We sell to system integrators who build machine-tending and palletising cells for mid-sized factories, and they keep asking for a bigger six-axis arm. I want one on a pedestal, 1,500 a year. It handles 60 kg at 2.05 m, measured from the base axis to the wrist centre. The load's centre can sit 150 mm in front of the tool flange and 100 mm off its axis. Each of the three big axes has to do at least 150°/s, the two wrist axes 220°/s, and the tool 320°/s. It must work all round its base with no dead sector. Without a tool hose fitted, the wrist's roll axes should each manage a full turn both ways.

It runs three shifts among coolant splash and swarf. Its foot has to fit 750 × 750 mm of concrete floor, though connectors may stick out behind, and the arm's base must sit at least 150 mm above the floor. The whole thing should stay under 750 kg so a normal forklift can place it. Tools bolt to ISO 9409-1-100-6-M8. Customers want switched compressed air at the wrist and at least five signal lines on the upper arm. It connects to our existing cabinet, which holds the drives and the stop circuit and gives 400 V servo power, 24 V and an RS-485 line. If power fails, nothing may drop, the arm must still know where it is when power returns, and someone must be able to free a trapped person by hand.

This is a mid-priced machine. Cost matters, but a stopped cell costs the customer more. We're a foundry and machine shop. Our mills can't take a piece a metre long; only the gantry router can, and it takes light cuts. We hob spur gears, and any other teeth have to be cut on a mill.

The designer's answer:

**What the load asks of each axis**

1. The load's centre lies up to √(285² + 100²) = 302 mm from the wrist centre, since the flange stands 135 mm out. That is 60 × 9.81 × 0.302 = 178 N·m on axes 4 and 5, and 59 N·m on axis 6.
2. I budget 25 kg for the wrist, 25 kg for the forearm, 75 kg for the elbow with its motors and 85 kg for the lower arm. I take the elbow's centre as 0.1 m beyond axis 3. Stretched out level, axis 2 holds 1,283 + 461 + 343 + 736 + 375 ≈ 3,200 N·m. Axis 3 holds 752 + 240 + 123 + 74 ≈ 1,190 N·m.

**Link lengths and where the motors go**

3. The shoulder stands 175 mm in front of axis 1. The lower arm is 900 mm, the elbow offset 175 mm and the forearm 960 mm. Reach is 175 + 900 + √(175² + 960²) = 2,051 mm. A 700 mm lower arm with an 1,160 mm forearm reaches as far, but puts about 1,380 N·m on axis 3, whose drive is rated at 1,225.
4. The wrist motors stand at the elbow and drive through the forearm. Two 6.7 kg motors at the wrist instead would add about 115 N·m to axis 3 and take it to about 1,305 N·m, again over its rating.
5. There is no balancer. Axis 2's 24 N·m motor through 185:1 at 80 per cent gives 3,550 N·m, which holds the arm. A spring that carried half the load on a 100 mm lever would have to pull about 16 kN, and would be one more thing to service.

**Three big joints on cycloidal reducers**

6. Axes 1 to 3 use bought cycloidal reducers whose main bearings are also the joint's bearings.

| Axis | Motor, rated | Ratio | Joint, rated / peak | Motor speed at 175°/s |
|---|---|---|---|---|
| 1 | 10 N·m | 166 | 1,300 / 3,400 N·m | 4,850 rpm |
| 2 | 24 N·m | 185 | 3,550 / 9,310 N·m | 5,400 rpm |
| 3 | 10 N·m | 161 | 1,225 / 3,062 N·m | 4,700 rpm |

7. Axis 1's reducer is hollow, so the cables rise through a 62 mm bore. Its motor stands 138 mm to one side and drives through 24:114 teeth. The reducer is built to order for 7,050 N·m of tilt, and 14,100 for a moment, because axis 2's peak passes through it.
8. Base, frame, lower arm and forearm are ductile iron, for stiffness. The base's roof is 27 mm thick at the neck, where the tilting moment enters.
9. The lower arm hangs on one side, about 210 mm from the forearm's plane. The 185 kg beyond it twist it with 185 × 9.81 × 0.21 ≈ 380 N·m, so it is a box with 10 mm walls, closed between its hubs but for small openings. It is 1,141 mm long and goes on the gantry router, which cuts only the hubs and small pads.

**All the way round, with a hard stop**

10. A fixed 40 mm stop and a 38 mm pin at 205 mm radius would leave a 22° dead sector. The pin therefore pushes a block that slides 50 mm each way, which stops the arm at ±183°.
11. At full speed the arm and its load, about 620 kg·m² round axis 1, hold ½ × 620 × 3.05² ≈ 2.9 kJ. The pin is soft S355 and is meant to bend and absorb it. It yields at about 38³/6 × 345 / 74.5 ≈ 42 kN, and is then renewed.

**Three drives through one forearm**

12. Motor 4 turns the forearm through an idler, 14:90 and 15:126, 54 in all. Motors 5 and 6 turn a tube and a shaft inside it, 14:150, then 30:39, then bevels 12:49, 56.9 in all. Axis 6 adds a pair of equal mitre gears. Axes 4 and 5 are rated at 200 N·m and axis 6 at 105.
13. The bevel teeth are straight, because a mill can cut them. At 200 N·m they carry 200/0.0623 = 3.2 kN. All gears we cut are case-hardened 16MnCr5.
14. Gear case, arm housing, cover and wrist housing are cast in A356, to keep mass off the outer joints.
15. The tool flange is one piece with the shank that carries both its bearings.

**Coolant outside, oil inside**

16. The reducers, gear case, wrist and tilting body are filled with oil, and lip seals keep the forearm between them dry. Gaskets shut the base, motor boxes and elbow cover.

**Cables, power loss and the tool's air**

17. Over 760 mm of free length, ±180° is about 237° of twist a metre. The thick power cables' jackets end above this stretch, and their cores hang down as loose fine-stranded wires. Across axes 2 and 3 the harness runs in free loops.
18. Each motor has a brake that closes without power, and six sunk buttons, one for each axis, release them with the cabinet's 24 V. A power cut takes that away, so each robot is to come with a 24 V, 2 Ah battery pack, which hangs on its charger beside the cell; neither is in the model yet. One switches the cabinet off, pulls its plug from the arm's power socket, just below the buttons, and plugs in the pack, which feeds only the buttons' line. Axes 2 to 6 can fall once their brakes open, so the arm and its load are propped or slung before a button is pressed. All six brakes together draw 3.2 A, and 2 Ah at 3.2 A is about 37 minutes. A battery in the base keeps the turn counts: 2.6 Ah at 0.1 mA is about 26,000 hours.
19. Eight signal lines and an air hose reach the upper arm. A valve there uses two of the lines and feeds two air lines to the wrist.

**Pedestal**

20. A 680 mm floor plate, a 508 mm drum, a top plate and three pads are welded up to 200 mm. Three feet always seat. Axis 2's peak pulls 9,310/(2 × 0.624) = 7.5 kN on each of two floor anchors, or about 10.6 kN on one when the arm points at a corner. They are rated for 30 kN.

**Making**

- Large links and housings: sand cast, with draft and 3 mm of stock on machined faces. The gear case's two main bearing seats are cut in one set-up, and so are the lower arm's two hubs.
- Wrist domes: gravity die cast, then turned.
- Spur gears: turned, hobbed, hardened, ground where they seat, and honed. Bevels: milled and lapped.
- Motor lids, brackets and the bottom cover: laser-cut, and bent where needed.
- Pedestal: plasma-cut plate and sawn pipe, with the pads machined after welding.
- Bought: motors, reducers, bearings, seals, connectors, valve and hose clamps.

**Assembly and service**

1. Weld, machine, paint and anchor the pedestal.
2. Build the frame upside down with reducer 1, then add the base with its stop block, the cable tube and the connection box.
3. Fit reducer 2, motors 1 and 2 and the lower arm.
4. On the bench, put the forearm into the gear case from the front and the gears from behind, and close it with the arm housing. Add the motors and the wrist, then hoist this upper arm on.
5. Lay the harness through the open base. Boards, battery and connectors slide in as one drawer. Close the covers and fill the oil.
6. Bolt the arm to the pedestal and fit the valve and hose.

**Check against the brief**

- 60 kg at the stated offset: to be tested. Axis 3 is the tightest, at about 1,190 of 1,225 N·m before the valve and hose are added, which may use up the rest. Before release the sum must be redone with all drawn weights; above 1,225, axis 3 needs a larger reducer.
- Reach: met, 2,051 mm for 2,050.
- Speeds, one axis at a time: met by the motors, 175, 250 and 360°/s against 150, 220 and 320. The maker of axis 2's reducer must confirm 29 rpm at its output. Axes 5 and 6 at full speed together can ask 5,780 rpm of motor 6, which runs to 4,500, so the controller must share the speed.
- No dead sector: met, ±180°.
- Roll without a hose: met, ±400° on axes 4 and 6, where ±360° is asked. With the hose fitted, axis 4 keeps to half a turn.
- Foot: met, 680 mm square within 750. Base height: met, 200 mm, at least 150 being asked.
- Mass: met by estimate. The parts add up to about 667 kg, before oil, which leaves 83 kg below the limit of 750.
- Tool flange, air and signals: met, with six M8 on a 100 mm circle, a valve for the wrist's air, and six lines free beside the valve's two, for the five asked.
- Cabinet supply: the voltages and the RS-485 line fit. Whether its drives give the motors' currents, up to 23 A and a 60 A peak on axis 2, must be checked before release.
- Power failure: brakes and battery are provided; to be tested. When the cabinet's 24 V is gone, the release buttons are to work from the battery pack, for about 37 minutes even with all six held down; this too is to be tested.
- Coolant and three-shift life: to be tested.
- Price: not costed; to be worked out for 1,500 a year before release.

Four changes that I require before release are not in the model yet: it lacks the brakes' battery pack and the added or larger screws behind the gear case, and still has the weaker stops on axes 2 and 3 and the 38 mm stop pin with its present surrounding parts.

Weak spots, of which I accept only the last:

- The rubber stops of axes 2 and 3 catch a slow overrun, not a full-speed crash. Before release, rubber and cast stops must be made to take the arm at full speed; its energy, and room for the longer travel that this needs, have still to be worked out.
- The stop pin's capacity is to be tested. At its yield strength alone it takes only about 2.2 kJ before it slips off the block, so the steel's hardening must supply the rest. With the drive's own inertia and a load further out, the blow may reach 3.6 kJ. Before release the pin must be made thick enough to take that blow at its yield strength, and its socket, the block, the base, the feet and the main bearings of axis 1's reducer must be worked out for its greater force.
- The oil joint behind the gear case may open by about 0.01 mm at peak loads. It needs more or larger screws, to keep it shut, and then a leak test.
- Axis 4 has about 4.5 minutes of arc of backlash, or 0.4 mm at the load's centre when the load reverses. The brief gives no accuracy, so the buyer must still say whether that will do.
- Some short milled edges are deburred by hand.

design.py (build123d, millimetres) builds the pieces and their assembly, and ends with product, the parts list, where each made piece names the folder of its shop programs. Its other words: bodies: what moves as one, the first standing still; joins: how the copies of a body hold; joints: a tree, each at 0 in the pose drawn; stops: copies that meet at the end of a range; couples: gears, screws, belts and cables; followers: pushed along until they touch; order: each copy with the way it comes from, and how far; show: about six seconds of the product at work; stands: false if it is held, hung or bolted down; mounted: what a wall, door or bench holds; pushed: stays until it is moved on; yearly: how many are made in a year; spec: the ratings, loads, sizes and flows of such a product; drives: what moves each axis; tools: tool points with their payload; harnesses: wires and cables with their ends, holds and runs, cut to length; tolerances: datums, sizes and fits that matter, by piece. Part 1 of 5:

FILE: design.py
import functools
import math
from collections import defaultdict
from dataclasses import dataclass, replace

from build123d import *


X, Y, Z = Vector(1, 0, 0), Vector(0, 1, 0), Vector(0, 0, 1)
PITCH = {3: 0.5, 4: 0.7, 5: 0.8, 6: 1, 8: 1.25, 10: 1.5, 12: 1.75, 16: 2, 20: 2.5}  # ISO 261
TAP_DRILL = {3: 2.5, 4: 3.3, 5: 4.2, 6: 5, 8: 6.8, 10: 8.5, 12: 10.2, 16: 14, 20: 17.5}
CLEARANCE = {3: 3.4, 4: 4.5, 5: 5.5, 6: 6.6, 8: 9, 10: 11, 12: 13.5, 16: 17.5}  # ISO 273
# DIN 472, by the bore: thickness, diameter and width of the groove, breadth
CIRCLIPS = {32: (1.2, 33.7, 1.3, 3.2), 52: (2, 55, 2.15, 4.7), 70: (2.5, 73, 2.65, 6.2)}


@dataclass(frozen=True)
class Holes:
    """Like holes with their mouths at points, looking toward out. kind: drill, tap or ream."""

    points: list
    out: Vector
    d: float
    depth: float
    kind: str = "drill"
    through: bool = False
    fine: float = 0

    @property
    def pitch(self):
        return self.fine or PITCH[self.d]

    @property
    def pilot(self):
        if self.kind == "tap":
            return self.d - self.fine if self.fine else TAP_DRILL[self.d]
        return self.d - 0.2 if self.kind == "ream" else self.d

    @property
    def pilot_depth(self):
        if self.through or self.kind == "drill":
            return self.depth
        return self.depth + (2 * self.pitch if self.kind == "tap" else 1)

    def seen_from(self, place):
        """The same holes in the coordinates of a piece that stands at place."""
        local = Plane(place).to_local_coords
        return replace(self, points=[local(Vector(p)) for p in self.points], out=local(place.position + self.out))


@dataclass(frozen=True)
class Bolts:
    """A screwed joint: points lie on the joint face, the heads grip further toward out."""

    points: list
    out: Vector
    size: int
    grip: float
    length: int
    standard: str = "ISO4762"

    @property
    def heads(self):
        return [Vector(p) + self.out * self.grip for p in self.points]

    @property
    def clear(self):
        return Holes(self.heads, self.out, CLEARANCE[self.size], self.grip, through=True)

    def tapped(self, through=0):
        depth = through or math.ceil(self.length - self.grip + 1.5 * PITCH[self.size])
        return Holes(self.points, self.out, self.size, depth, "tap", bool(through))


@dataclass(frozen=True)
class Gear:
    module: float
    teeth: int
    shift: float = 0
    mate: int = 0  # teeth of the other wheel, on a bevel gear
    face: float = 0
    backlash: float = 0.06  # off this gear's teeth; a mesh has twice that, for centre errors, run-out and the quench
    pressure: float = 20

    @property
    def r(self):
        return self.module * self.teeth / 2

    @property
    def tip_d(self):
        return self.module * (self.teeth + 2 + 2 * self.shift)

    @property
    def rim(self):
        """A large wheel has a square rim; its pinion has the lead-in."""
        return self.tip_d if self.teeth > 60 else 0

    @property
    def cone(self):
        return math.atan2(self.teeth, self.mate)

    @property
    def cone_length(self):
        return self.r / math.sin(self.cone)


def facing(at, way):
    """A plane at a point, its normal along way and its x as near to X as can be (to Y, if it looks along X)."""
    across = Y if abs(way.X) > 0.9 else X
    return Plane(origin=at, x_dir=across - way * across.dot(way), z_dir=way)


def ring(at, way, circle, count, first=0):
    """Points on a bolt circle."""
    return [facing(at, way).from_local_coords((X * circle / 2).rotate(Axis.Z, first + k * 360 / count)) for k in range(count)]


def stepped(z, *steps):
    """(diameter, z) along a turned face that starts at z; each step is a diameter and where it ends."""
    points = []
    for d, end in steps:
        points += [(d, z), (d, end)]
        z = end
    return points


def half_section(outside, inside=(), edge=0.5, rim=0):
    """(radius, z) round the half section of a turned piece, its square outer edges chamfered as lead-ins, but for those on the diameter rim."""
    inside = inside or [(0, outside[0][1]), (0, outside[-1][1])]
    corners = [Vector(d / 2, z) for d, z in [*outside, *inside[::-1]]]
    points = []
    for before, here, after in zip(corners[-1:] + corners, corners, corners[1:] + corners):
        a, b = (here - before).normalized(), (after - here).normalized()
        size = min(edge, 0.4 * (here - before).length, 0.4 * (after - here).length)
        points += [here - a * size, here + b * size] if here.X not in (0, rim / 2) and a.cross(b).Z > 0.999 and size > 0.15 else [here]
    return [(round(p.X, 4), round(p.Y, 4)) for p in points]


# ---------------------------------------------------------------- axes and pose
PEDESTAL_H = 200
SHOULDER_X, SHOULDER_Z = -175, 495
LOWER_ARM, ELBOW_OFFSET, FOREARM, FLANGE_OUT = 900, 175, 960, 135
POSE_2, POSE_3, POSE_5 = -43.5, 57.5, 90

AT_BASE = Pos(0, 0, PEDESTAL_H)  # base and frame: on axis 1, at the mounting face
AT_LOWER = AT_BASE * Pos(SHOULDER_X, 0, SHOULDER_Z) * Rot(0, -POSE_2, 0)  # on axis 2, z along the lower arm
AT_UPPER = AT_LOWER * Pos(0, 0, LOWER_ARM) * Rot(0, -POSE_3, 0) * Pos(0, 0, ELBOW_OFFSET)  # on axis 4, x rearward
AT_WRIST = AT_UPPER * Pos(-FOREARM, 0, 0)
AT_TILT = AT_WRIST * Rot(0, -90 - POSE_5, 0)  # z toward the tool

DRAFT = 1.5
SLOPE = math.tan(math.radians(DRAFT))
STOCK = 3  # on the machined faces of castings
EDGE_BREAK, PLATE_EDGE = 0.3, 1  # chamfers on cut edges that a hand meets; the larger one takes up the scatter of plasma cutting
PRESS = 0.03  # interference of hubs
TIGHT = 0.01  # mean interference of bearing rings: k5 on shafts, M7 in housings; shoulders, spacers and circlips take the thrust
SLIDE = 0.015  # mean play of a g5 shaft in a ring that is nipped by its faces
SHIM = 0.5  # each is picked from a set when its bearing or its mesh is adjusted
LAPPED = 0.01  # the backlash off each bevel gear; they are lapped in pairs and shimmed
GASKET_SHEET, GASKET = 2, 1.6  # free, and in the joint

# ---------------------------------------------------------------- base
BASE_RIM_Z, BASE_TOP_Z, BASE_NECK_Z = 7, 130, 158
BASE_ROOF_Z, BASE_EAVES_Z = 103, 108  # the roof's underside at the neck and at the wall; it takes the whole tilting moment
PLUG_NOTCH, PLUG_NOTCH_Z = (-2, 34, -240, -176, 10), 122
BASE_D, BASE_WALL, BASE_NECK_D = 462, 13, 240
BASE_REAR_X, BASE_REAR_W, BASE_REAR_Z = 265, 137, 190
FOOT_H = 42
FOOT_SPOTS = [(-250, 0), (120, -222), (120, 222)]
FRONT_FOOT = [(-278, -36, 10), (-200, -52, 10), (-200, 52, 10), (-278, 36, 10)]
FRONT_RIBS = [(-262, -34, 6), (-180, -51, 6), (-180, 51, 6), (-262, 34, 6)], [(-214, -32, 6), (-185, -38, 6), (-185, 38, 6), (-214, 32, 6)]
FRONT_POCKET = [(-250, 0, 19), (-300, 0, 24)]
REAR_FOOT = [(80, -257, 10), (162, -257, 10), (180, -120, 10), (42, -195, 10)]
REAR_RIBS = [(82, -250, 6), (159, -250, 6), (171, -114, 6), (36, -168, 6)], [(66, -206, 6), (146, -184, 6), (142, -130, 6), (48, -172, 6)]
REAR_POCKET = [(104, -272, 10), (138, -272, 10), (124, -192, 10), (86, -204, 10)]
LUG_CIRCLE, LUG_ANGLES, LUG_Z = 380, (100, 128, 156, 204, 232, 260), 137
BASE_FLOOR_Z, HATCH_Z, HATCH_D, HATCH_SEAT_D = 18, 9, 396, 432  # the bottom cover lies in a milled seat
TUBE_SEAT_D, TUBE_SEAL, TUBE_WAY = 74, (70, 85, 8), (76, 13)  # the cable tube's seat in the base, and its seal and running room in the frame
# The stop pin pushes a block along a pocket in the base, and so stops axis 1 three degrees past half a turn each way
STOP_X, STOP_TRAVEL, STOP_FLOOR_Z, STOP_FACE_Z, STOP_TOP_Z = 198, 50, 128, 144, 178
STOP_FOOT, STOP_DOG, STOP_KEEPER = (36, 76), (24, 40), (78, 196)  # in x and y
STOP_FOOT_H = STOP_FACE_Z - STOP_FLOOR_Z - 0.3

# ---------------------------------------------------------------- frame
SHOULDER = Vector(SHOULDER_X, 0, SHOULDER_Z)
SKIRT_D, SKIRT_Z, SKIRT_TOP = 334, 186, 320
DRUM_D, DRUM_NEAR, DRUM_FAR = 348, -80, 50
MOTOR_2_Y, MOTOR_1_Z, MOTOR_1_X = -95, 335, 138
FRAME_BACK = [(-130, 320, 30), (22, 320, 38), (-22, 440, 78), (-168, 497, 163)]
FRAME_NOSE = [(SHOULDER_X, SHOULDER_Z - 4, 168), (-202, 314, 78), (-140, 262, 34)]
MOTOR_SHELF = [(74, 261, 12), (205, 261, 12), (205, MOTOR_1_Z + 4, 7), (74, MOTOR_1_Z + 4, 7)]
MARK_LUG = [(190, 334, 4), (228, 291, 4), (243, 291, 4), (243, 244, 4), (222, 244, 4), (190, 278, 4)]
TOP_LUG = [(-292, 622, 10), (-250, 739, 10), (-216, 739, 10), (-166, 716, 10), (-146, 640, 10)]
SLING_HORN = [(-152, 650, 18), (-138, 770, 18), (-72, 765, 24), (-26, 728, 18), (-52, 650, 18)]
LIFTING_EYE = [(-42, 626, 34), (-120, 640, 22), (-24, 540, 24)]
EYE_HOLE = [(-44, 624, 17), (-30, 596, 9)]
FRAME_BOSSES = [(-56, 607), (22, 498)]
FRAME_BOSS_Y = -90
STOP_LUGS = [(1, 370), (-155, 280)]  # meet the dampers 2 degrees past each end of axis 2
WINDOW, WINDOW_D, WINDOW_DEPTH = Vector(6, FRAME_BOSS_Y, 424), 54, 10  # the harness leaves the frame here
MARK_PINS = [((-287, 0, 672), -X, 8), ((233, 0, 228), -Z, 14)]  # tip, way and diameter; they show the zero of axes 2 and 1
DRUM_PLAQUES = [((22, 13), 3, -204, 640), ((42, 13), 5, -219, 601)]
DRUM_PLUGS = [(SHOULDER_X, SHOULDER_Z + 119), (SHOULDER_X, SHOULDER_Z - 119)]
SKIRT_PLAQUE = [(-95, 213, 3), (-85, 203, 3), (-35, 203, 3), (-25, 213, 3), (-35, 223, 3), (-85, 223, 3)]
SKIRT_RECESS, KNOB_SPOT = (-15, 35, 214, 240, 11), (-50, 356)
FAR_PAD = Vector(-38, 176, 258)  # carries the cable bracket of axis 2

# ---------------------------------------------------------------- lower arm
ARM_NEAR, ARM_PARTING, ARM_WALL = 150, 176, 10
HUB_Y, HUB_RIM_Y, HUB_SEAT_Y = 125, 121, 149
ARM_ROWS = [  # along the arm, half width, far face, radius of the far edges
    (0, 133, 197, 14), (30, 133, 199, 14), (70, 133, 214, 18), (130, 133, 247, 28), (210, 131, 269, 40), (290, 127, 272, 44), (370, 122, 272, 46),
    (450, 118, 272, 46), (530, 114, 272, 46), (610, 110, 272, 45), (690, 108, 270, 40), (760, 108, 259, 32), (820, 108, 226, 22), (870, 108, 200, 14),
    (LOWER_ARM, 108, 197, 14)]
ARM_WINDOWS, WINDOW_SIZE = (424, 618), (68, 88)
ARM_RIBS = (232, 100), (686, 88)  # along the arm, half width
ARM_MOUTHS = (90, 75), (825, 60)  # centre and radius; the box is closed between these, and open only over the hubs' screws
ARM_FLANK_PAD = [(-135, 248, 6), (-119, 236, 6), (-115, 332, 6), (-131, 320, 6)]
ARM_PLAQUE = [(-59, 254, 5), (-46, 240, 5), (9, 240, 5), (22, 254, 5), (9, 268, 5), (-46, 268, 5)]

# ---------------------------------------------------------------- arm housing, gear case and cover
ELBOW = Vector(0, 0, -ELBOW_OFFSET)
CASE_X, WRIST_MOTOR_X, COVER_X, CASE_FRONT_X, NECK_X = -130, -100, -86, -250, -334
HOUSING_W, HOUSING_TOP, BULGE_Y, HOUSING_BOTTOM = 126, 172, -185, -316
ELBOW_DRUM_D, MOTOR_3_Y, ELBOW_FACE_Y = 248, 22, 75
MOTOR_PAD, MOTOR_FACE = 98, 102  # under each wrist motor, as cast and as swept by the mill; 5 of it lie outside the O-ring
COVER_WALL, COVER_LIP, RIM_X = 4.5, 10, COVER_X - GASKET
DRUM_GAP, DRUM_STRIP_Y, DRUM_STRIP_W = 4, 31, 12  # a collar of the cover closes on a sponge strip round the elbow's drum
DRUM_ROOT = (MOTOR_3_Y - 7, ELBOW_FACE_Y + 8, ELBOW.Z - 127, ELBOW.Z + 127)  # where the drum stands on the housing's rim, in y and z
COVER_RIB = [(16, -301, 4), (100, -277, 4)]
RIM = [(HOUSING_W, 140), (90, HOUSING_TOP), (0, HOUSING_TOP + 90 * SLOPE), (-90, HOUSING_TOP), (-HOUSING_W, 140), (-HOUSING_W, 8), (BULGE_Y, -34),
       (BULGE_Y, -283), (-125, HOUSING_BOTTOM), (45, HOUSING_BOTTOM), (45, -150), (76, -86), (HOUSING_W, -50)]
SIDE_BOSSES, SIDE_BOSS_Y = [(-110, 123), (-110, 45)], 130
UPPER_FACETS = [  # a point on each face of the cover, and the way that it looks
    *[facet for s in (1, -1) for facet in (
        ((COVER_X, s * HOUSING_W, 0), (0.04, s, 0)), ((COVER_X, s * 90, HOUSING_TOP), (0, s * SLOPE, 1)), ((COVER_X, s * 90, HOUSING_TOP), (0.3, s * 8, 9)),
        ((134, 0, 168), (1, s * 0.03, 0.39)), ((184, 0, 0), (1, s * SLOPE, 0)), ((182, s * 94, 0), (5, s * 4, 0)), ((COVER_X, 0, -114), (0, s * SLOPE, -1)))]]
LOWER_FACETS = [
    ((COVER_X, BULGE_Y, 0), (0, -1, 0)), ((-27, BULGE_Y, 0), (1, -7, 0)), ((COVER_X, 45, 0), (0, 1, 0)), ((COVER_X, BULGE_Y, -34), (25, -42, 59)),
    ((COVER_X, 0, 22), (0.36, 0, 1)), ((COVER_X, BULGE_Y, -283), (13, -33, -60)), ((146, -160, -140), (15, -14, -4)),
    *[facet for s in (1, -1) for facet in (((COVER_X, 0, HOUSING_BOTTOM - 1), (0.06, s * SLOPE, -1)), ((170, 0, -100), (1, s * 0.03, -0.27)))]]
CASE_FACETS = [
    ((CASE_X, HOUSING_W, 0), (-SLOPE, 1, 0)), ((CASE_X, -HOUSING_W, 0), (-SLOPE, -1, 0)), ((CASE_X, 0, HOUSING_TOP - 1), (-0.16, 0, 1)),
    ((CASE_X, 90, HOUSING_TOP), (-1.4, 8, 9)), ((CASE_X, -90, HOUSING_TOP), (-1.4, -8, 9)), ((CASE_X, 0, -162), (-SLOPE, 0, -1)),
    ((CASE_X, -HOUSING_W, -45), (-1, -12, -5)), ((CASE_X, 76, -86), (-0.3, 8, -9)), ((CASE_FRONT_X, 0, 0), (-1, 0, 0)),
    ((CASE_FRONT_X, 0, 118), (-1, 0, 1.1)), ((CASE_FRONT_X, 0, -122), (-0.6, 0, -1)), ((CASE_FRONT_X, -106, 0), (-2, -3, 0)),
    ((CASE_FRONT_X, 106, 0), (-2, 3, 0))]
# The forearm's moment passes from the gear case into the elbow's drum. A screw each side of the drum's root keeps the oil joint shut there:
# the lower one stands in a lug of the case, and the upper one goes in from behind, through a pad in the housing's rim
CASE_LUG, CASE_REAR_SPOT, RIM_PAD = [(26, -138, 14), (15, -126, 19)], (94, -57), (70, 98, -66, -45, 5)
CASE_SPOTS = [(100, 116), (-100, 116), (-112, -10), (-96, -80), (38, -106), (108, 30), CASE_LUG[0][:2]]
COVER_SPOTS = [(117, 124, 56), (-117, 124, 56), (-117, 20, 56), (-176, -102, 84), (-176, -252, 84), (117, 20, 56)]  # y, z, length of the scallop
STOP_Y, STOP_REAR_X = 143, -92  # a ridge on gear case and arm housing meets the dampers 2 to 3 degrees past the ends of axis 3
STOP_RIDGE = [(104, -48, 8), (126, -128, 7), (STOP_Y, -128, 3), (STOP_Y, -2, 8), (104, -2, 8)]

# ---------------------------------------------------------------- forearm and wrist
WRIST_FACE_X = 190
BELL_X, JOURNAL_END_X = WRIST_FACE_X - FOREARM, -234
BELL = (118, 86, 42, 68, 42)  # half width, half height, half the side flat, half the top flat, corner radius
BELL_ROWS = [(BELL_X - 5, *BELL), (-734, *BELL), (-722, 114, 80, 38, 64, 38), (-702, 64, 58, 24, 30, 16), (-690, 54, 54, 23, 23, 10)]
TUBE_ROWS = [BELL_ROWS[-1], (-385, 61, 61, 26, 26, 10)]
WRIST_ROWS = [(0, 103, 88, 74, 88, 10), (45, 105, 86, 62, 82, 18), (100, 109, 82, 46, 70, 34), (160, 114, 81, 40, 66, 40), (170, *BELL),
              (WRIST_FACE_X + 5, *BELL)]
SLOT_Y, THROAT_Y, SLOT_FLOOR_X, CHEEK_Y, CHEEK_R, DOME_Y = 54, 39, 68, 106, 87, 131
WRIST_PAD_X, WRIST_PAD_Y, WRIST_PAD_W, WRIST_PLUG_X, WRIST_PLUG_Y = 98, 116, 22, -101, 80

# ---------------------------------------------------------------- gearing
PINION_1, CENTRE_WHEEL = Gear(2, 24), Gear(2, 114)
PINION_4, IDLER_WHEEL, IDLER_PINION, WHEEL_4 = [Gear(*sizes, backlash=0.05) for sizes in ((1, 14, 0.3), (1, 90, -0.3), (1.5, 15, 0.3), (1.5, 126, -0.3))]
PINION_56, WHEEL_56 = Gear(1.25, 14, 0.3), Gear(1.25, 150, -0.3)
SUN, SIDE_WHEEL = Gear(2, 30), Gear(2, 39)
BEVEL_PINION, CROWN = Gear(3, 12, 0.35, 49, 23, LAPPED), Gear(3, 49, -0.35, 12, 23, LAPPED)
MITRE = Gear(4, 16, 0, 16, 15, LAPPED)
RATIO_1, RATIO_2, RATIO_3 = 35, 185, 161
SIDE_Y = SUN.r + SIDE_WHEEL.r
IDLER_ANGLE, MOTOR_ANGLES = 253.5, {4: 137, 5: 122, 6: 58}  # about x, from y
IDLER = (Y * (WHEEL_4.r + IDLER_PINION.r)).rotate(Axis.X, IDLER_ANGLE)
WRIST_MOTORS = {4: IDLER + (Y * (IDLER_WHEEL.r + PINION_4.r)).rotate(Axis.X, MOTOR_ANGLES[4]),
                **{k: (Y * (WHEEL_56.r + PINION_56.r)).rotate(Axis.X, MOTOR_ANGLES[k]) for k in (5, 6)}}
KEYS = {5: (5, 3, 2.3), 6: (6, 3.5, 2.8), 8: (7, 4, 3.3), 10: (8, 5, 3.3)}  # DIN 6885: height, depth in the shaft, depth in the hub


@dataclass(frozen=True)
class Round:
    """A turned piece along z: half section, teeth (gear, from, to), keyway of its bore (width, bore) and key seats (width, shaft, middle, length)."""

    section: list
    teeth: tuple = ()
    keyway: tuple = ()
    key_seats: tuple = ()


def wheel(gear, length, hub, teeth, shaft, key):
    bore = shaft - (PRESS if shaft > 18 else 2 * TIGHT)
    steps = [(hub, teeth[0]), (gear.tip_d, teeth[1]), (hub, length)]
    steps = steps[(teeth[0] == 0):3 - (teeth[1] == length)]
    return Round(half_section(stepped(0, *steps), stepped(0, (bore, length)), rim=gear.rim), (gear, *teeth), (key, bore))


def plug_pinion(gear, reach):
    """Its shank is shrunk and pinned into the motor's shaft, which ends at z = 0. A long one is stiffened by a collar; a groove lets the hob out."""
    groove, teeth = gear.tip_d - 4.5 * gear.module - 0.6, reach - 15
    collar = [(19, teeth - 15.5)] if teeth > 16 else []
    return Round(half_section(stepped(1 - PINION_DEPTH, (PINION_SHANK, 0), *collar, (groove, teeth), (gear.tip_d, reach)), edge=0.3), (gear, teeth, reach))


def sleeve(bore, outside, length):
    return Round(half_section(stepped(0, (outside, length)), stepped(0, (bore, length))))


def on_cone(gear, scale, height):
    """(diameter, z from the apex) of a point of a bevel gear, so many modules above its pitch cone; scale 1 is the heel."""
    s, n = gear.cone_length * scale, (height + gear.shift) * gear.module * scale
    return round(2 * (s * math.sin(gear.cone) + n * math.cos(gear.cone)), 2), round(s * math.cos(gear.cone) - n * math.sin(gear.cone), 2)


def toe(gear):
    return 1 - gear.face / gear.cone_length


PINION_SOCKET, PINION_DEPTH, PINION_PIN_Z = 14, 25, -12
PINION_SHANK = PINION_SOCKET + 2 * TIGHT
TUBE_FROM, TUBE_TO, SHAFT_FROM, SHAFT_TO = -753, -166, -769, -118.5  # along axis 4
TUBE_L, SHAFT_L = TUBE_TO - TUBE_FROM, SHAFT_TO - SHAFT_FROM
SHAFT_WHEEL_X, SHAFT_SEAT_X, SHAFT_SHIM_X = -163, -127, -118  # the drive shaft's rear shoulder, and both faces of the bearing that locates it
DRIVE_TUBE_SEAL, DRIVE_SHAFT_SEAL, CHEEK_SEAL = (38, 50, 7), (18, 24, 3), (52, 62, 7)
TILT_SEAL = (CHEEK_SEAL[0], 72, 6)  # shuts the tilt body's oil bath outside the mitre gear's bearing, on the same sleeve as the cheek's seal
TUBE_SEATS = (-718, -248)  # the shoulders of the drive tube's bearings
# The rear bearing locates the tube, and the front one slides in a deeper seat. The forearm wheel's spigot keeps the rear one in, but stops short
# of it, so that the wheel seats on the journal
TUBE_FLOAT, WHEEL_SPIGOT_L = 1, 3.7
FOREARM_SEATS = (TUBE_SEATS[0] + TUBE_FLOAT, TUBE_SEATS[1])
NEEDLE_SEAT = 15  # in the drive tube's front end, for the drive shaft's bearing and seal
NECK_SEATS = (-290, -267)  # the shoulders of the forearm's bearings
IDLER_FROM, IDLER_REAR_X = -243, -132  # where its bearings begin
TRUNNION_Y, TILT_D, TILT_BACK, TILT_NOSE, TILT_ROOM_D, SPINDLE_SEATS = 46, 129, -45, 112, 70, (52.5, 90)
TILT_W = TRUNNION_Y + TILT_SEAL[2]
MITRE_D, MITRE_SHOULDER, MITRE_BORE = 68, 37, TILT_SEAL[1] - TIGHT
SPINDLE_D, SPINDLE_SHOULDER, SPINDLE_END, FLANGE_SEAT = 22, 38, 98, 113
FLANGE_WASHER = (10.5, 35, 5)  # reaches over the end of the flange's keyway, and so shuts the tilt body's oil bath
CHEEK_SEAT_Y, CHEEK_FLOOR_Y, CHEEK_BOSS_Y, CROWN_SEAT, CROWN_BACK = 64, 75, 81, 86, 100
SIDE_SEAT_X, SIDE_REAR_X = 85, 166  # where the side shafts' bearings begin
SIDE_WAYS = (33, 49.5), (38, 52), (46, 60)  # round each bevel pinion: diameter, and where it begins
CHEEK_BEARING_W, SIDE_BEARING_W = 10, 16.25
SIDE_JOURNAL, SIDE_WAIST, SIDE_END, SIDE_END_X, SPACER_TUBE = 25, 24.6, 20, 221.5, (26, 32)
CHEEK_SHIM_Y, SIDE_SHIM_X = CHEEK_SEAT_Y + SHIM + CHEEK_BEARING_W, SIDE_REAR_X + SIDE_BEARING_W
FLANGE_D, FLANGE_PILOT, FLANGE_CIRCLE = 125, 63, 100  # ISO 9409-1-100-6-M8
MITRE_RIM = [on_cone(MITRE, toe(MITRE), 1), (MITRE_D, 28.5), (MITRE_D, 30)]
MITRE_DISH = on_cone(MITRE, toe(MITRE), -1.5)
MITRE_LAND = (MITRE_RIM[0][0] - 1, MITRE_RIM[0][1])
CROWN_RIM = [(d, SIDE_Y + z) for d, z in (on_cone(CROWN, toe(CROWN), 1), on_cone(CROWN, 1, 1))]
CROWN_RELIEF = (54, CROWN_RIM[0][0] - 1, SIDE_Y + 17)  # lets the cutter out at the teeth's toes: inner and outer diameter, floor

MOTOR_PINION_1 = wheel(PINION_1, 25, 0, (0, 25), 24, 8)
MOTOR_PINIONS = {4: plug_pinion(PINION_4, 21), 5: plug_pinion(PINION_56, 51.5), 6: plug_pinion(PINION_56, 36.5)}
IDLER_GEAR = wheel(IDLER_WHEEL, 14, 30, (0, 11), 15, 5)
IDLER_SHAFT = Round(half_section(stepped(0, (12 + TIGHT, 10), (17, 13), (IDLER_PINION.tip_d, 39), (18, 96), (15 + TIGHT, 111 - SHIM), (12 + TIGHT, 121))),
                    (IDLER_PINION, 13, 39), key_seats=((5, 15, 103.2, 12),))
FOREARM_WHEEL = Round(half_section(stepped(-WHEEL_SPIGOT_L, (54.96, 0), (104, 6), (WHEEL_4.tip_d, 28)), stepped(-WHEEL_SPIGOT_L, (46, 14), (160, 28)),
                                   rim=WHEEL_4.rim), (WHEEL_4, 6, 28))
TUBE_WHEEL, SHAFT_WHEEL = wheel(WHEEL_56, 34, 56, (22, 34), 35, 6), wheel(WHEEL_56, 24, 40, (12, 24), 15, 5)
TUBE_PINION, SHAFT_PINION = wheel(SUN, 25, 47, (0, 11), 35, 6), wheel(SUN, 15, 30, (3, 15), 15, 5)
SIDE_GEAR = wheel(SIDE_WHEEL, 32, 33, (5, 15), SIDE_END, 6)
TUBE_SHOULDERS = [x - TUBE_FROM for x in TUBE_SEATS]
DRIVE_TUBE = Round(half_section(stepped(0, (35 + TIGHT, TUBE_SHOULDERS[0]), (DRIVE_TUBE_SEAL[0], TUBE_SHOULDERS[0] + 12), (40, TUBE_SHOULDERS[1] - 12),
                                        (DRIVE_TUBE_SEAL[0], TUBE_SHOULDERS[1]), (35 + TIGHT, TUBE_L)),
                                stepped(0, (DRIVE_SHAFT_SEAL[1] - TIGHT, NEEDLE_SEAT), (22, TUBE_L))),
                   key_seats=((6, 35, 14, 18), (6, 35, TUBE_L - 12, 18)))
DRIVE_SHAFT = Round(half_section(stepped(0, (15 + TIGHT, 15), (DRIVE_SHAFT_SEAL[0], 36))
                                 + stepped(39, (19, SHAFT_WHEEL_X - SHAFT_FROM), (15 + TIGHT, SHAFT_L))),
                    key_seats=((5, 15, 8, 12), (5, 15, SHAFT_WHEEL_X - SHAFT_FROM + 12, 12)))
SHAFT_SPACER = sleeve(15.2, 20, SHAFT_SEAT_X - SHAFT_WHEEL_X - 24)
WHEEL_SPACER = sleeve(35.2, 41, SPINDLE_SEATS[1] - SPINDLE_SEATS[0] + SHIM)  # in front of the tube's wheel; another, picked by its length, sets the flange's preload
SIDE_SPACER, GEAR_SPACER = sleeve(*SPACER_TUBE, SIDE_REAR_X - SIDE_SEAT_X - SIDE_BEARING_W), sleeve(*SPACER_TUBE, WRIST_FACE_X - SIDE_SHIM_X)
# No anvil reaches behind a cheek's bearing, so the crown's hub slides by hand into it and into the sleeve, and the crown's screws nip both
CROWN_HUB = 45
SEAL_SLEEVE = sleeve(CROWN_HUB, CHEEK_SEAL[0], CHEEK_SEAT_Y - TRUNNION_Y)
SIDE_SHAFT = Round(half_section([on_cone(BEVEL_PINION, toe(BEVEL_PINION), 1), on_cone(BEVEL_PINION, 1, 1),
                                 *stepped(74.5, (30, SIDE_SEAT_X), (SIDE_JOURNAL + TIGHT, SIDE_SEAT_X + 17), (SIDE_WAIST, SIDE_REAR_X - 1),
                                          (SIDE_JOURNAL + TIGHT, WRIST_FACE_X - 1), (SIDE_END + TIGHT, SIDE_END_X))]),
                   key_seats=((6, SIDE_END, 202, 18),))
CROWN_WHEEL = Round(half_section([*stepped(TRUNNION_Y, (CROWN_HUB - SLIDE, CHEEK_SHIM_Y), (52, CROWN_RIM[0][1])), *CROWN_RIM, (141, CROWN_BACK)],
                                 stepped(TRUNNION_Y, (10, CROWN_SEAT), (44, CROWN_BACK))))
MITRE_GEAR = Round(half_section([*MITRE_RIM, *stepped(34.5, (59, MITRE_SHOULDER), (55 + TIGHT, TRUNNION_Y))],
                                [MITRE_LAND, MITRE_DISH, (0, MITRE_DISH[1]), (0, TRUNNION_Y)]))
SPINDLE = Round(half_section([*MITRE_RIM, (56, 36), *stepped(36, (42, SPINDLE_SHOULDER), (SPINDLE_D + 2 * TIGHT, SPINDLE_END))],
                             [MITRE_LAND, MITRE_DISH, (0, MITRE_DISH[1]), (0, SPINDLE_END)]),
                key_seats=((6, SPINDLE_D, 72, 40),))
# The flange is in one piece with the hollow shank that carries both bearings; the spindle is pressed and keyed into it
TOOL_FLANGE = Round(half_section([*stepped(SPINDLE_SHOULDER + 0.5, (35 + TIGHT, SPINDLE_SEATS[1] + 14), (45, 113.5)), (76, 113.5), (FLANGE_D - 0.8, 118.9),
                                  (FLANGE_D, 119.4), (FLANGE_D, FLANGE_OUT)],
                                 stepped(SPINDLE_SHOULDER + 0.5, (SPINDLE_D, FLANGE_SEAT), (FLANGE_WASHER[1] + 1, 129), (FLANGE_PILOT, FLANGE_OUT))),
                    keyway=(6, SPINDLE_D))
TILT_BODY = Round(half_section([(95, TILT_BACK), (118, -28), (TILT_D, -9), (TILT_D, 9), (118, 28), (95, 45), (70, 55), (70, TILT_NOSE)],
                               stepped(TILT_BACK, (TILT_ROOM_D, SPINDLE_SHOULDER), (55 - TIGHT, SPINDLE_SEATS[0]), (49, SPINDLE_SEATS[1]),
                                       (55 - TIGHT, TILT_NOSE))))
CABLE_TUBE = Round(half_section(stepped(-5, (82, 0), (TUBE_SEAT_D + 2 * PRESS, 24), (72, 165), (TUBE_SEAL[0], 183)), stepped(-5, (62, 183)), 1))
# A set screw holds it by a groove at its unloaded end
STOP_PIN_AT, STOP_PIN_D, STOP_PIN_L, STOP_SOCKET, STOP_GROOVE = Vector(-205, 0, 243), 38, 84, 60, (32, 51, 6)  # the groove's diameter, middle and width
STOP_PIN = Round(half_section(stepped(-STOP_SOCKET, (STOP_PIN_D - 0.06, STOP_PIN_L)), edge=1.5))
# Collar and neck each hold a rubber insert in which the cables are potted; so the base and the elbow's cover are shut
COLLAR_D, COLLAR_FLANGE, COLLAR_L, COLLAR_GROMMET, NECK_GROMMET = 84, 6, 18, (35.5, 46, 22), (24.5, 36, 20)
CABLE_COLLAR = Round(half_section(stepped(-8, (WINDOW_D - 0.1, 0), (COLLAR_D, COLLAR_FLANGE), (56, COLLAR_L)),
                                  stepped(-8, (42, COLLAR_L - COLLAR_GROMMET[2]), (COLLAR_GROMMET[1], COLLAR_L)), 1))
CABLE_NECK = Round(half_section([(64, 0), (64, 26), (58, 30), (58, 42), (46, 42), (46, 56)], stepped(0, (36, 56)), 1.5))


# ---------------------------------------------------------------- bought drives
@dataclass(frozen=True)
class Motor:
    """z = 0 is the flange's face; the shaft points to +z."""

    side: float
    corner: float
    scallop: float
    length: float
    box: float
    flange: float
    pilot: float
    circle: float
    screw: int
    shaft: tuple
    seal_d: float  # outside the shaft's lip seal, DIN 3760, which keeps the gears' oil from winding and brake
    rotor: tuple  # diameter and length over the magnets; the rated torque asks under 16 kPa of the air gap
    brake: tuple  # its bore, and where it begins, from the rear
    shield: tuple = (26, 42)  # both faces of the wall or boss that holds the rear bearing, from the rear

    @property
    def bore(self):
        return min(self.circle - 2 * self.scallop - 8, self.side - 14)

    @property
    def seal(self):
        return self.shaft[0][0], self.seal_d, 7

    @property
    def gland_z(self):
        return -self.length - self.box / 2

    def bolts(self, at, out, length):
        return Bolts(ring(at, out, self.circle, 4, 45), out, self.screw, self.flange, length)

    @property
    def lid_bolts(self):
        return Bolts([(u, v, -self.length - self.box) for u, v in clipped(self.side - 12, self.corner + 5)], -Z, 4, LID_T + GASKET, 12)


@dataclass(frozen=True)
class Reducer:
    """z = 0 is the face that the case's flange sits on; the carrier's face lies at z = out."""

    flange_d: float
    pilot: float
    carrier_d: float
    back: float
    flange: float
    out: float
    bore: float
    cranks: float

    @property
    def mouth(self):
        return self.out - 7

    @property
    def seal(self):
        """The lip seal in the case's mouth, which runs on the carrier."""
        return self.carrier_d - 0.04, self.carrier_d + 14, 8


LARGE_MOTOR = Motor(176, 40, 20, 160, 56, 18, 114.3, 200, 12, ((40, 8), (35, 60)), 52, (110, 84), (78, 16), (19, 33))  # its brake lies round the rear bearing
MIDDLE_MOTOR = Motor(120, 18, 10, 185, 52, 12, 95, 130, 8, ((30, 38), (24, 63)), 42, (70, 84), (36, 42))
SMALL_MOTOR = Motor(90, 16, 8, 200, 0, 10, 80, 100, 6, ((22, 28),), 32, (42, 96), (28, 42))
MAGNETS_Z, END_WINDING, BRAKE_L, BEARING_FLOAT, MOTOR_SEAL_Z = -28, 6, 18, 0.5, -3
REDUCER_1 = Reducer(300, 250, 222, 72, 16, 33, 75, 140)
REDUCER_2 = Reducer(295, 253, 222, 36, 26, 75, 54, 100)
REDUCER_3 = Reducer(221, 186, 160, 26, 18, 50, 42, 74)
GLAND_Y, GLAND_PAD, LID_T, SOCKET_Y, AIR_HOSE_D = 14, 3, 4, 14, 8

# ---------------------------------------------------------------- screwed joints and other holes
FLOOR_W, TOP_W, PLATE_T, PEDESTAL_D, PAD = 680, 610, 30, 508, (80, 70, 40)
WASHERS = {8: (8.4, 16, 1.6), 16: (17, 30, 3)}  # ISO 7089
ANCHORS = Bolts([(x, y, 0) for x in (-312, 312) for y in (-312, 312)], Z, 16, PLATE_T, PLATE_T + WASHERS[16][2])
ANCHOR_DEPTH = 125  # in the concrete; the peak of axis 2 pulls 7.5 kN on each of two. The anchors are drawn down to the floor
PAD_TAP = Holes([(0, 0, 0)], Z, 16, PAD[2], "tap", True)
PAD_WAYS = Holes([(x, y, PLATE_T) for x, y in FOOT_SPOTS], Z, CLEARANCE[16], PLATE_T, through=True)  # the pads' taps run out here
GUIDE_SLEEVE, GUIDE_DEPTH = (17.5, 25, 16), 8.5  # h6 in H7; two of them locate the rear feet on their pads
CARRIER_1_Z = SKIRT_Z - REDUCER_1.out
FOOT_BOLTS = Bolts([(x, y, 0) for x, y in FOOT_SPOTS], Z, 16, FOOT_H, 80)
CARRIER_1 = Bolts(ring((0, 0, CARRIER_1_Z), Z, 168, 12, 15), -Z, 12, 24, 40)
# Reducer 1 drains through its carrier and out of the far side of the base's neck
DRAIN_WELL, DRAIN_PLUG = Holes([(0, 60, CARRIER_1_Z)], Z, 12, 16), Holes([(0, BASE_NECK_D / 2 + 0.6, 143)], Y, 12, 14, "tap", fine=1.5)
DRAIN_WAY = Holes(DRAIN_PLUG.points, Y, 10, 60)
KEEPER_BOLTS = Bolts([(STOP_X + x, y, STOP_FACE_Z) for x in (-26.5, 26.5) for y in (-78, -26, 0, 26, 78)], Z, 8, 8, 20, "ISO7380")
BOTTOM_BOLTS = Bolts(ring((0, 0, HATCH_Z), Z, (HATCH_D + HATCH_SEAT_D) / 2, 12, 15), -Z, 5, 3 + GASKET, 12, "ISO7380")
BOTTOM_DRAIN = Holes([(0, -150, 0)], -Z, 12, 3, "tap", True, 1)  # lets condensate out of the base
POST_Y = -116
POST_BOLTS = Bolts([(x, POST_Y, BASE_REAR_Z) for x in (222, 240)], Z, 6, 18, 30)
POST_OUTLINE = [(211, 190, 2), (262, 190, 2), (306, 240, 20), (313, 300, 20), (313, 335, 3), (305, 335, 3), (305, 358, 6), (290, 358, 6), (290, 335, 3),
                (278, 335, 3), (281, 245, 15), (252, 208, 8), (211, 208, 3)]
# The lugs take the cams of an optional position switch; till then set screws blank them
BASE_LUG_TAPS = Holes([(X * LUG_CIRCLE / 2 + Z * LUG_Z).rotate(Axis.Z, a) for a in LUG_ANGLES], Z, 8, LUG_Z - BASE_ROOF_Z, "tap", True)
BASE_PLUGS = Holes([(16, -195, PLUG_NOTCH_Z), (-152, -40, BASE_TOP_Z)], Z, 10, BASE_TOP_Z - BASE_ROOF_Z, "tap", True, 1)  # blanked; the base is dry
BOX_W, BOX_H, BOX_L, BOX_FLOOR, PANEL_T = 270, 145, 83.5, 8, 4
AT_BOX = facing((BASE_REAR_X + GASKET, 0, 103), X).location
AT_PANEL = AT_BOX * Pos(0, 0, BOX_L + GASKET)
BOX_BOLTS = Bolts([(BASE_REAR_X, y, z) for y in (-110, 110) for z in (56, 150)], X, 6, BOX_FLOOR + GASKET, 20)
BOX_DRAFT, BOX_RIBS, BOX_PAD = 1.1, (50, 66), (55, 125, 83)  # over its middle: the ribs on its sides; the pad on its top, in y, and its height
AT_BOX_LID = Pos(AT_BOX.position + Vector(-2, 0, BOX_PAD[2])) * Rot(0, BOX_DRAFT, 0)
BOX_LID_BOLTS = Bolts([(x, y, 0) for x in (33, 77) for y in (BOX_PAD[0] + 10, BOX_PAD[1] - 10)], Z, 5, 6, 12)
BOX_LID_TAPS = BOX_LID_BOLTS.tapped().seen_from(AT_BOX_LID.inverse() * AT_BOX)
LUG_T, TOOTHED_WASHER, EARTH_SEAT = 1, (5.3, 10, 0.6), (16, 2)  # an earth lug lies on bare metal: a spot face of this size, or a masked spot
EARTH_BOLT = Bolts([(BASE_REAR_X, 70, 135)], X, 5, BOX_FLOOR + GASKET - EARTH_SEAT[1], 20)
EARTH_SPACER = (6.4, 18, GASKET)  # a washer in the box's gasket, so that the earth screw clamps only metal
PANEL_EARTH = Bolts([(112, 8, 0)], -Z, 5, 0, 6)
PANEL_BOLTS = Bolts([(u, v, -GASKET) for u in (-115, -38, 38, 115) for v in (-65.5, 65.5)], Z, 4, PANEL_T + GASKET, 12)
POWER_AT, SIGNAL_AT, USER_AT, AIR_AT, BRAKE_AT = Vector(48, -30), Vector(-42, -10), Vector(-85, -10), Vector(-95, 30), Vector(25, 30)
POWER_BOLTS = Bolts([POWER_AT + Vector(u, v, PANEL_T) for u in (-65, 65) for v in (-16, 16)], Z, 4, 4, 8)  # Han 24 B bulkhead housing
POWER_FLANGE, POWER_SHELL, POWER_INSERT, POWER_CUTOUT = (140, 43), (120, 43), (111, 34), (112, 35)
BRAKE_BOARD, MEASURING_BOARD, BOARD_T, SPACER_H = (150, 46), (130, 95), 1.6, 10
BUTTONS, BUTTON_HOLE = [(20 * k - 50, 6) for k in range(6)], 10
GUARD, GUARD_AT = (146, 26), BRAKE_AT + Y * BUTTONS[0][1]  # the buttons lie sunk in its holes, so that a knock doesn't release a brake
GUARD_BOLTS = Bolts([GUARD_AT + Vector(u, 0, PANEL_T) for u in (-66, 66)], Z, 4, 4, 8)
# Connector plate and tray are one drawer, with both boards, the battery and the harness's tie on it. It is wired in front of the box
TRAY_AT, TRAY_T, TRAY_FACE_X, TRAY_TIE = Vector(190, -42.5, 51), 4, AT_PANEL.position.X, Vector(145, 50)
AT_MEASURING, AT_BATTERY = Pos(TRAY_AT + Z * (TRAY_T + SPACER_H)), Pos(TRAY_AT + Vector(112, 0, TRAY_T)) * Rot(0, 0, -90)
TRAY_BOLTS = Bolts([(TRAY_FACE_X, y, 70) for y in (-80, -58, -36)], X, 5, PANEL_T, 10)
BATTERY_BOLTS = Bolts([Plane(AT_BATTERY).from_local_coords((u, 0, 0)) for u in (-36, 36)], Z, 3, 3, 6)
SCREEN_BOLT = Bolts([(271, -8, TRAY_AT.Z + TRAY_T)], Z, 5, 0, 6)  # for the power cables' screens; toothed washers bond the tray to the connector plate

CASE_1 = Bolts(ring((0, 0, SKIRT_Z), Z, 275, 24, 7.5), -Z, 10, REDUCER_1.flange, 35)
CASE_2 = Bolts(ring(SHOULDER + Y * DRUM_FAR, Y, 274, 16, 11.25), Y, 12, REDUCER_2.flange, 45)
MOTOR_1_BOLTS = MIDDLE_MOTOR.bolts((MOTOR_1_X, 0, MOTOR_1_Z), Z, 25)
MOTOR_2_BOLTS = LARGE_MOTOR.bolts(SHOULDER + Y * MOTOR_2_Y, -Y, 35)
LID_EARTH = Bolts([(-60, 0, 0)], -Z, 4, 0, 8)  # a spare earth point in the lid of motor 2
SKIRT_ROOF_Z, DRUM_FLOOR_Y = 303, -66
FRAME_BOSS_TAPS = Holes([(x, FRAME_BOSS_Y, z) for x, z in FRAME_BOSSES], -Y, 10, 12, "tap")
SHELF_TAP = Holes([(153, -76, 314)], -Y, 8, 10, "tap")
COLLAR_BOLTS = Bolts(ring(WINDOW, -Y, 70, 2, 150), -Y, 5, COLLAR_FLANGE, 16)
STOP_PIN_TAP = Holes([STOP_PIN_AT + Vector(0, 34, STOP_GROOVE[1])], Y, 8, 34 - STOP_PIN_D / 2, "tap", True)
DRUM_PLUG_TAPS = Holes([(x, -93, z) for x, z in DRUM_PLUGS], -Y, 20, 93 + DRUM_FLOOR_Y, "tap", True, 1.5)
SKIRT_PLUG = Holes([(8, -171, 263)], -Y, 10, 20, "tap", True, 1)
TIE_MOUNT_BOLT = Bolts([(185, -30, 261 + 30 * SLOPE)], Vector(0, -SLOPE, -1).normalized(), 5, 3, 10, "ISO7380")
AT_TIE_MOUNT = facing(TIE_MOUNT_BOLT.points[0], TIE_MOUNT_BOLT.out).location
ROOF_PLUGS = Holes([(50, y, 317.5) for y in (105, -105)], Z, 8, 14.5, "tap", True, 1)

CARRIER_2 = Bolts(ring((0, HUB_Y, 0), Y, 190, 18, 10), Y, 12, HUB_SEAT_Y - HUB_Y, 40)
CARRIER_3_ANGLES = (30, 50, 70, 90)  # three groups of screws stand between the carrier's planet pockets, and leave a sealing land round each
CARRIER_3 = Bolts([p for first in CARRIER_3_ANGLES for p in ring((0, HUB_Y, LOWER_ARM), Y, 134, 3, first)], Y, 12, HUB_SEAT_Y - HUB_Y, 40)
# Each damper sits over a cast post that takes the blow. Its cap is narrower than the post, so a stop never meets the cap or loads its screws
DAMPER_POST, DAMPER_SPOTS, DAMPER_WALL = (40, 30), (-7, 7), 18
DAMPER_T, DAMPER_OUTLINE = 15, [(-28, -22, 6), (28, -22, 6), (34, 16, 10), (0, 31, 10), (-34, 16, 10)]

DAMPER_CAP = [(-13, -20, 3), (13, -20, 3), (16, 11, 5), (0, 25, 6), (-16, 11, 5)]
DAMPERS = [(x, 204, 180) for x in (-52, 52)] + [(x, 718, 0) for x in (-53, 53)]  # x, z, turn
AT_DAMPERS = [facing((x, ARM_NEAR, z), -Y).location * Rot(0, 0, angle) for x, z, angle in DAMPERS]
DAMPER_BOLTS = Bolts([(x + u, ARM_NEAR - DAMPER_T, z) for x, z, _ in DAMPERS for u in DAMPER_SPOTS], -Y, 6, 3, 12, "ISO7380")
# The lower arm's drain holes also hold it on the machine
ARM_DRAINS = Holes([(x, ARM_NEAR, z) for x in (-27, -9, 9, 27) for z in (143, 784)], -Y, 9, ARM_WALL, through=True)
ARM_PADS, ARM_PAD_Y, ARM_ACCESS_D = (250, 705), 168, 56  # a hole in the far wall lies over each pad

CASE_3 = Bolts(ring(ELBOW + Y * ELBOW_FACE_Y, Y, 204, 12, 15), Y, 10, REDUCER_3.flange, 35)
MOTOR_3_BOLTS = MIDDLE_MOTOR.bolts(ELBOW + Y * MOTOR_3_Y, -Y, 25)
ELBOW_FLOOR_Y, NECK_SEAT_X, CASE_FLOOR_X = 45, -120, -233
# Reducer 3 and the gear case are filled and drained from outside the cover
ELBOW_PLUGS = [Holes([ELBOW + Y * 52.5 + out * ELBOW_DRUM_D / 2], out, 12, (ELBOW_DRUM_D - REDUCER_3.pilot) / 2, "tap", True, 1.5) for out in (X, -Z)]
CASE_PLUGS = [Holes([(-165, 0, 165.4)], Vector(-0.16, 0, 1).normalized(), 12, 22, "tap", True, 1.5), Holes([(-142, -21, -161.7)], -Z, 12, 14, "tap", True, 1.5)]
WRIST_MOTOR_BOLTS = {k: SMALL_MOTOR.bolts(at + X * WRIST_MOTOR_X, X, 20) for k, at in WRIST_MOTORS.items()}
GEAR_CASE_BOLTS = Bolts([(CASE_X, y, z) for y, z in CASE_SPOTS], -X, 8, 62, 80)
CASE_REAR_BOLT = Bolts([(CASE_X, *CASE_REAR_SPOT)], X, 8, RIM_X - CASE_X, 60)
DOWEL_PLAY = 1  # between two housings the second dowel lies in a slot that points at the first, with this room each way
CASE_DOWELS = Holes([(CASE_X, 112, -20), (CASE_X, -113, 60)], -X, 8, 11, "ream")
NECK_AT = Vector(CASE_X, -60, -205)
NECK_BOLTS = Bolts(ring(NECK_AT, X, 51, 4, 45), X, 5, NECK_SEAT_X - CASE_X, 20)
COVER_BOLTS = Bolts([(RIM_X, y, z) for y, z, _ in COVER_SPOTS], X, 5, COVER_LIP + GASKET, 25)
SIDE_BOSS_TAPS = Holes([(x, -SIDE_BOSS_Y, z) for x, z in SIDE_BOSSES], -Y, 8, 13, "tap")
VALVE_PLATE_BOLTS = Bolts([(x, SIDE_BOSS_Y, z) for x, z in SIDE_BOSSES], Y, 8, 6, 20, "ISO7380")
USER_BOLTS = Bolts([(CASE_FRONT_X, y, z) for y, z in ((-64, -104), (0, -111))], -X, 5, 3, 12)
FOREARM_WHEEL_BOLTS = Bolts(ring((JOURNAL_END_X, 0, 0), X, 73, 8, 22.5), X, 8, 14, 30)
FOREARM_PLUG = Holes([(-354, -84, 0)], -Y, 8, 32, "tap", True, 1)  # the forearm is dry; oil behind this plug tells of a worn seal

# The wrist's screws go in from the rear, along the forearm's tube, and their heads bear on the iron of its bell
WRIST_BOLTS, WRIST_FLANGE = Bolts([(WRIST_FACE_X, y, z) for y in (-78, 78) for z in (-55, 55)], X, 10, 48, 70), 20
WRIST_POCKET = (123, 67, 38)  # where the pocket in which each tap runs out begins in x, y and z
BELL_NOTCH = (BELL_X + WRIST_BOLTS.grip, 68, 39)  # the same for the notch round each head
WRIST_DOWELS = Holes([(WRIST_FACE_X, 45, -72), (WRIST_FACE_X, -45, 72)], X, 6, 9, "ream")
WRIST_PAD_BOLTS = {s: Bolts([(WRIST_PAD_X, s * WRIST_PAD_Y, z) for z in (5, -45)], Y * s, 8, 4, 16) for s in (1, -1)}
WRIST_PLUGS = Holes([(WRIST_PLUG_X, s * WRIST_PLUG_Y, 0) for s in (-1, 1)], -X, 8, 27, "tap", True, 1)
# The mitre gears and the flange's bearings run in an oil bath of their own, with a plug to fill and one to drain
TILT_PLUGS = [Holes([out * TILT_D / 2], out, 8, (TILT_D - TILT_ROOM_D) / 2, "tap", True, 1) for out in (X, -X)]
CROWN_BOLTS = Bolts(ring((0, 0, TRUNNION_Y), Z, 28, 4, 45), Z, 8, CROWN_SEAT - TRUNNION_Y, 50)
CROWN_DOWELS = Holes(ring((0, 0, TRUNNION_Y), Z, 32, 2), -Z, 6, 9, "ream")
AT_CROWN = {s: facing((0, 0, 0), Y * s).location for s in (1, -1)}
# Each dome is sealed by an O-ring at the end of its spigot and, on the dry side of that, held by the dog points of two set screws in a groove.
# The seat's mouth is wider, so that the ring passes the screws' holes uncut
DOME_SPIGOT, DOME_DEPTH, DOME_MOUTH, DOME_MOUTH_DEPTH, DOME_END_Y = 157, 23, 158, 8.5, 91.5
DOME_GROOVES = (DOME_SPIGOT - 3.2, DOME_END_Y + 1.7, 2.65), (DOME_MOUTH - 4, CHEEK_Y - 6.5, 4)  # diameter, near flank, width
DOME_SCREWS = [Holes([out * CHEEK_R + Y * s * (CHEEK_Y - 4.7) for s in (1, -1)], out, 5, CHEEK_R - DOME_MOUTH / 2, "tap", True) for out in (Z, -Z)]
TOOL_TAPS = Holes(ring((0, 0, FLANGE_OUT), Z, FLANGE_CIRCLE, 6, 30), Z, 8, 21, "tap", True)
TOOL_DOWEL = Holes(ring((0, 0, FLANGE_OUT), Z, FLANGE_CIRCLE, 1), Z, 8, 10, "ream")

# ---------------------------------------------------------------- cable brackets, and the dress pack
SHEET_T, RAIL_T, VALVE_PLATE_T, WRIST_BRACKET_T = 3, 10, VALVE_PLATE_BOLTS.grip, WRIST_PAD_BOLTS[-1].grip
BRACKETS = {"Short": (22, 64), "Long": (140, 44), "Tall": (22, 100)}  # from the screws to the riser, height of the tongue
AT_FAR_BRACKET = Plane(FAR_PAD, x_dir=Z.rotate(Axis.Y, -30), z_dir=Y).location
AT_ARM_BRACKETS = [Plane((0, ARM_PAD_Y, z), x_dir=way, z_dir=Y).location for z, way in zip(ARM_PADS, (Z, -Z))]
AT_ELBOW_BRACKET = facing((-170, STOP_Y - 43 * SLOPE, -25), Vector(-SLOPE, 1, 0).normalized()).location * Rot(0, 0, 205)
RAIL_TOP, RAIL_H, RAIL_X, VALVE_PLATE_X = 229, 57, (-60, 325), -443
RAIL_BOLTS = Bolts([(x, SIDE_BOSS_Y + VALVE_PLATE_T, 198) for x in (-45, 12)], -Y, 8, VALVE_PLATE_T, 16, "ISO7380")
VALVE_AT = Vector(-330, SIDE_BOSS_Y, 186)
VALVE_BOLTS = Bolts([VALVE_AT + X * u for u in (-25, 25)], Y, 6, VALVE_PLATE_T, 16)
HOSE_D, CLAMP_H, STRAP_H, CLAMP_NOSE = 39.5, 34, 27, ((54, 24), (46, 32))
FRONT_CLAMP_AT, REAR_CLAMP_AT, WRIST_CLAMP_AT = Vector(-400, 92, 242), Vector(90, 91, 242), Vector(130, -84, 94)
USER_FACE_Y, USER_AIR_AT, USER_SOCKET_AT = -110, (-232, -166), (-208, -184)


def bracket_bolts(place, length=12):
    return Bolts([Plane(place).from_local_coords((0, v, 0)) for v in (-10, 10)], Plane(place).z_dir, 5, SHEET_T, length)


def clamp_bolts(at=Vector(), t=0):
    return Bolts([at + Y * v for v in (-9, 9)], -Z, 6, t, t + 6)


def board_spots(size):
    return [(u * (size[0] / 2 - 5), v * (size[1] / 2 - 5)) for u in (-1, 0, 1) for v in (-1, 1)]


# ================================================================ sketches and features
def belt(circles, inset=0):
    """The outline round circles (u, v, radius), counter-clockwise; a negative radius is a hollow."""
    rounds = [(Vector(u, v), r - inset) for u, v, r in circles]
    if len(rounds) == 1:
        return Wire.make_circle(rounds[0][1], Plane(rounds[0][0]))
    normals = []
    for (a, ra), (b, rb) in zip(rounds, rounds[1:] + rounds):
        along, lean = (b - a).normalized(), (ra - rb) / (b - a).length
        normals.append(along * lean + along.cross(Z) * math.sqrt(1 - lean * lean))
    edges = []
    for k, ((a, ra), (b, rb)) in enumerate(zip(rounds, rounds[1:] + rounds)):
        before, after = normals[k - 1], normals[k]
        turn = math.degrees(math.atan2(before.cross(after).Z, before.dot(after))) % math.copysign(360, ra)
        edges.append(Edge.make_three_point_arc(a + before * ra, a + before.rotate(Axis.Z, turn / 2) * ra, a + after * ra))
        edges.append(Edge.make_line(a + after * ra, b + after * rb))
    return Wire(edges)


def rounded(corners):
    """The circles that round a polygon's corners (u, v, radius)."""
    if sum(a[0] * b[1] - b[0] * a[1] for a, b in zip(corners, corners[1:] + corners)) < 0:
        corners = corners[::-1]
    points, circles = [Vector(u, v) for u, v, _ in corners], []
    for before, here, after, (_, _, r) in zip(points[-1:] + points, points, points[1:] + points, corners):
        a, b = (before - here).normalized(), (after - here).normalized()
        centre = here + (a + b) * (r / abs(a.cross(b).Z))
        circles.append((centre.X, centre.Y, math.copysign(r, b.cross(a).Z)))
    return circles


def oblong(u0, u1, v0, v1, r):
    return rounded([(u0, v0, r), (u1, v0, r), (u1, v1, r), (u0, v1, r)])


def centred(size, r, u=0, v=0):
    return oblong(u - size[0] / 2, u + size[0] / 2, v - size[1] / 2, v + size[1] / 2, r)


def clipped(side, corner):
    """The points of a square with its corners cut off."""
    a, b = side / 2, side / 2 - corner
    return [(a, -b), (a, b), (b, a), (-b, a), (-a, b), (-a, -b), (-b, -a), (b, -a)]


def sketch(circles, plane=Plane.XY, inset=0):
    return plane * Face(belt(circles, inset))


def polygon(points, plane=Plane.XY):
    return plane * Face(Wire.make_polygon(points))


def lump(circles, plane, low, high, parting=0, edges=(0, 0), draft=DRAFT):
    """A drafted prism from low to high over plane, widest toward the parting, its two rims rounded. A negative draft makes a hole."""
    widest = min(max(parting, low), high)
    wires = [plane.offset(h) * belt(circles, abs(h - widest) * math.tan(math.radians(draft))) for h in sorted({low, widest, high})]
    solid = Solid.make_loft(wires, ruled=True)
    for r, end in zip(edges, (0, -1)):
        if r:
            solid = solid.fillet(r, solid.faces().sort_by(Axis(plane.origin, plane.z_dir))[end].edges())
    return solid


def side_lump(circles, near, far, parting=0, edges=(0, 0), draft=DRAFT):
    """A lump with its outline in x and z, from y = near to far."""
    return lump(circles, Plane.XZ, -far, -near, -parting, edges[::-1], draft)


def spun(profile, at=(0, 0, 0), way=Z):
    """A solid of revolution about way through at, from (radius, height) or (radius, height, fillet)."""
    face = polygon([p[:2] for p in profile])
    for r, h, *blend in profile:
        if blend:
            face = face.fillet_2d(blend[0], [face.vertices().sort_by_distance((r, h, 0))[0]])
    return facing(at, way) * Solid.revolve(Plane.XZ * face, 360, Axis.Z)


def boss(at, way, d, height, edge=2):
    """A drafted boss with its top at a point."""
    return spun([(0, -height), (d / 2 + height * SLOPE, -height), (d / 2, 0, edge), (0, 0)], at, way)


def rod(at, way, d, length):
    return Solid.make_cylinder(d / 2, length, facing(at, way))


def block(x0, x1, y0, y1, z0, z1):
    return Solid.make_box(abs(x1 - x0), abs(y1 - y0), abs(z1 - z0), Plane((min(x0, x1), min(y0, y1), min(z0, z1))))


def faceted(facets, radius, inset=0):
    """The solid behind flat faces, with all its edges rounded."""
    solid = block(-400, 400, -400, 400, -500, 400)
    for point, way in facets:
        solid = solid.split(Plane(origin=point, z_dir=way).offset(-radius), Keep.BOTTOM)
    return solid.offset_3d(None, radius - inset, kind=Kind.ARC)


def octagon(x, w, h, side, top, r, inset=0, slope=SLOPE):
    """A rounded eight-sided section across x; its flanks are drafted from z = 0."""
    half = [(top, -h, r), (w - side * slope, -side, r), (w, 0, 100 * SLOPE / slope), (w - side * slope, side, r), (top, h, r)]
    return Plane.YZ.offset(x) * belt(rounded(half + [(-u, -v, r) for u, v, r in half]), inset)


def cut(*solids):
    add(list(solids), mode=Mode.SUBTRACT)


def turn(section, mode=Mode.ADD):
    revolve(polygon(section, Plane.XZ), Axis.Z, mode=mode)


def ridge(at, out, pull):
    """Ends the part at a point with two faces that are drafted from there."""
    for side in (1, -1):
        split(bisect_by=Plane(at, z_dir=out + pull * side * SLOPE), keep=Keep.BOTTOM)


def seat_room(at, out, d, depth, lead=0.8):
    """A round seat with a lead-in, from its mouth at a point."""
    return spun([(0, -depth), (d / 2, -depth), (d / 2, -lead), (d / 2 + lead, 0), (0, 0)], at, out)


def seat(*sizes):
    cut(seat_room(*sizes))


def circlip_groove(bore, shim):
    """Diameter, near flank and width of the groove for a circlip that lies behind a shim."""
    thickness, d, width, _ = CIRCLIPS[bore]
    return d, shim + SHIM + thickness - width, width
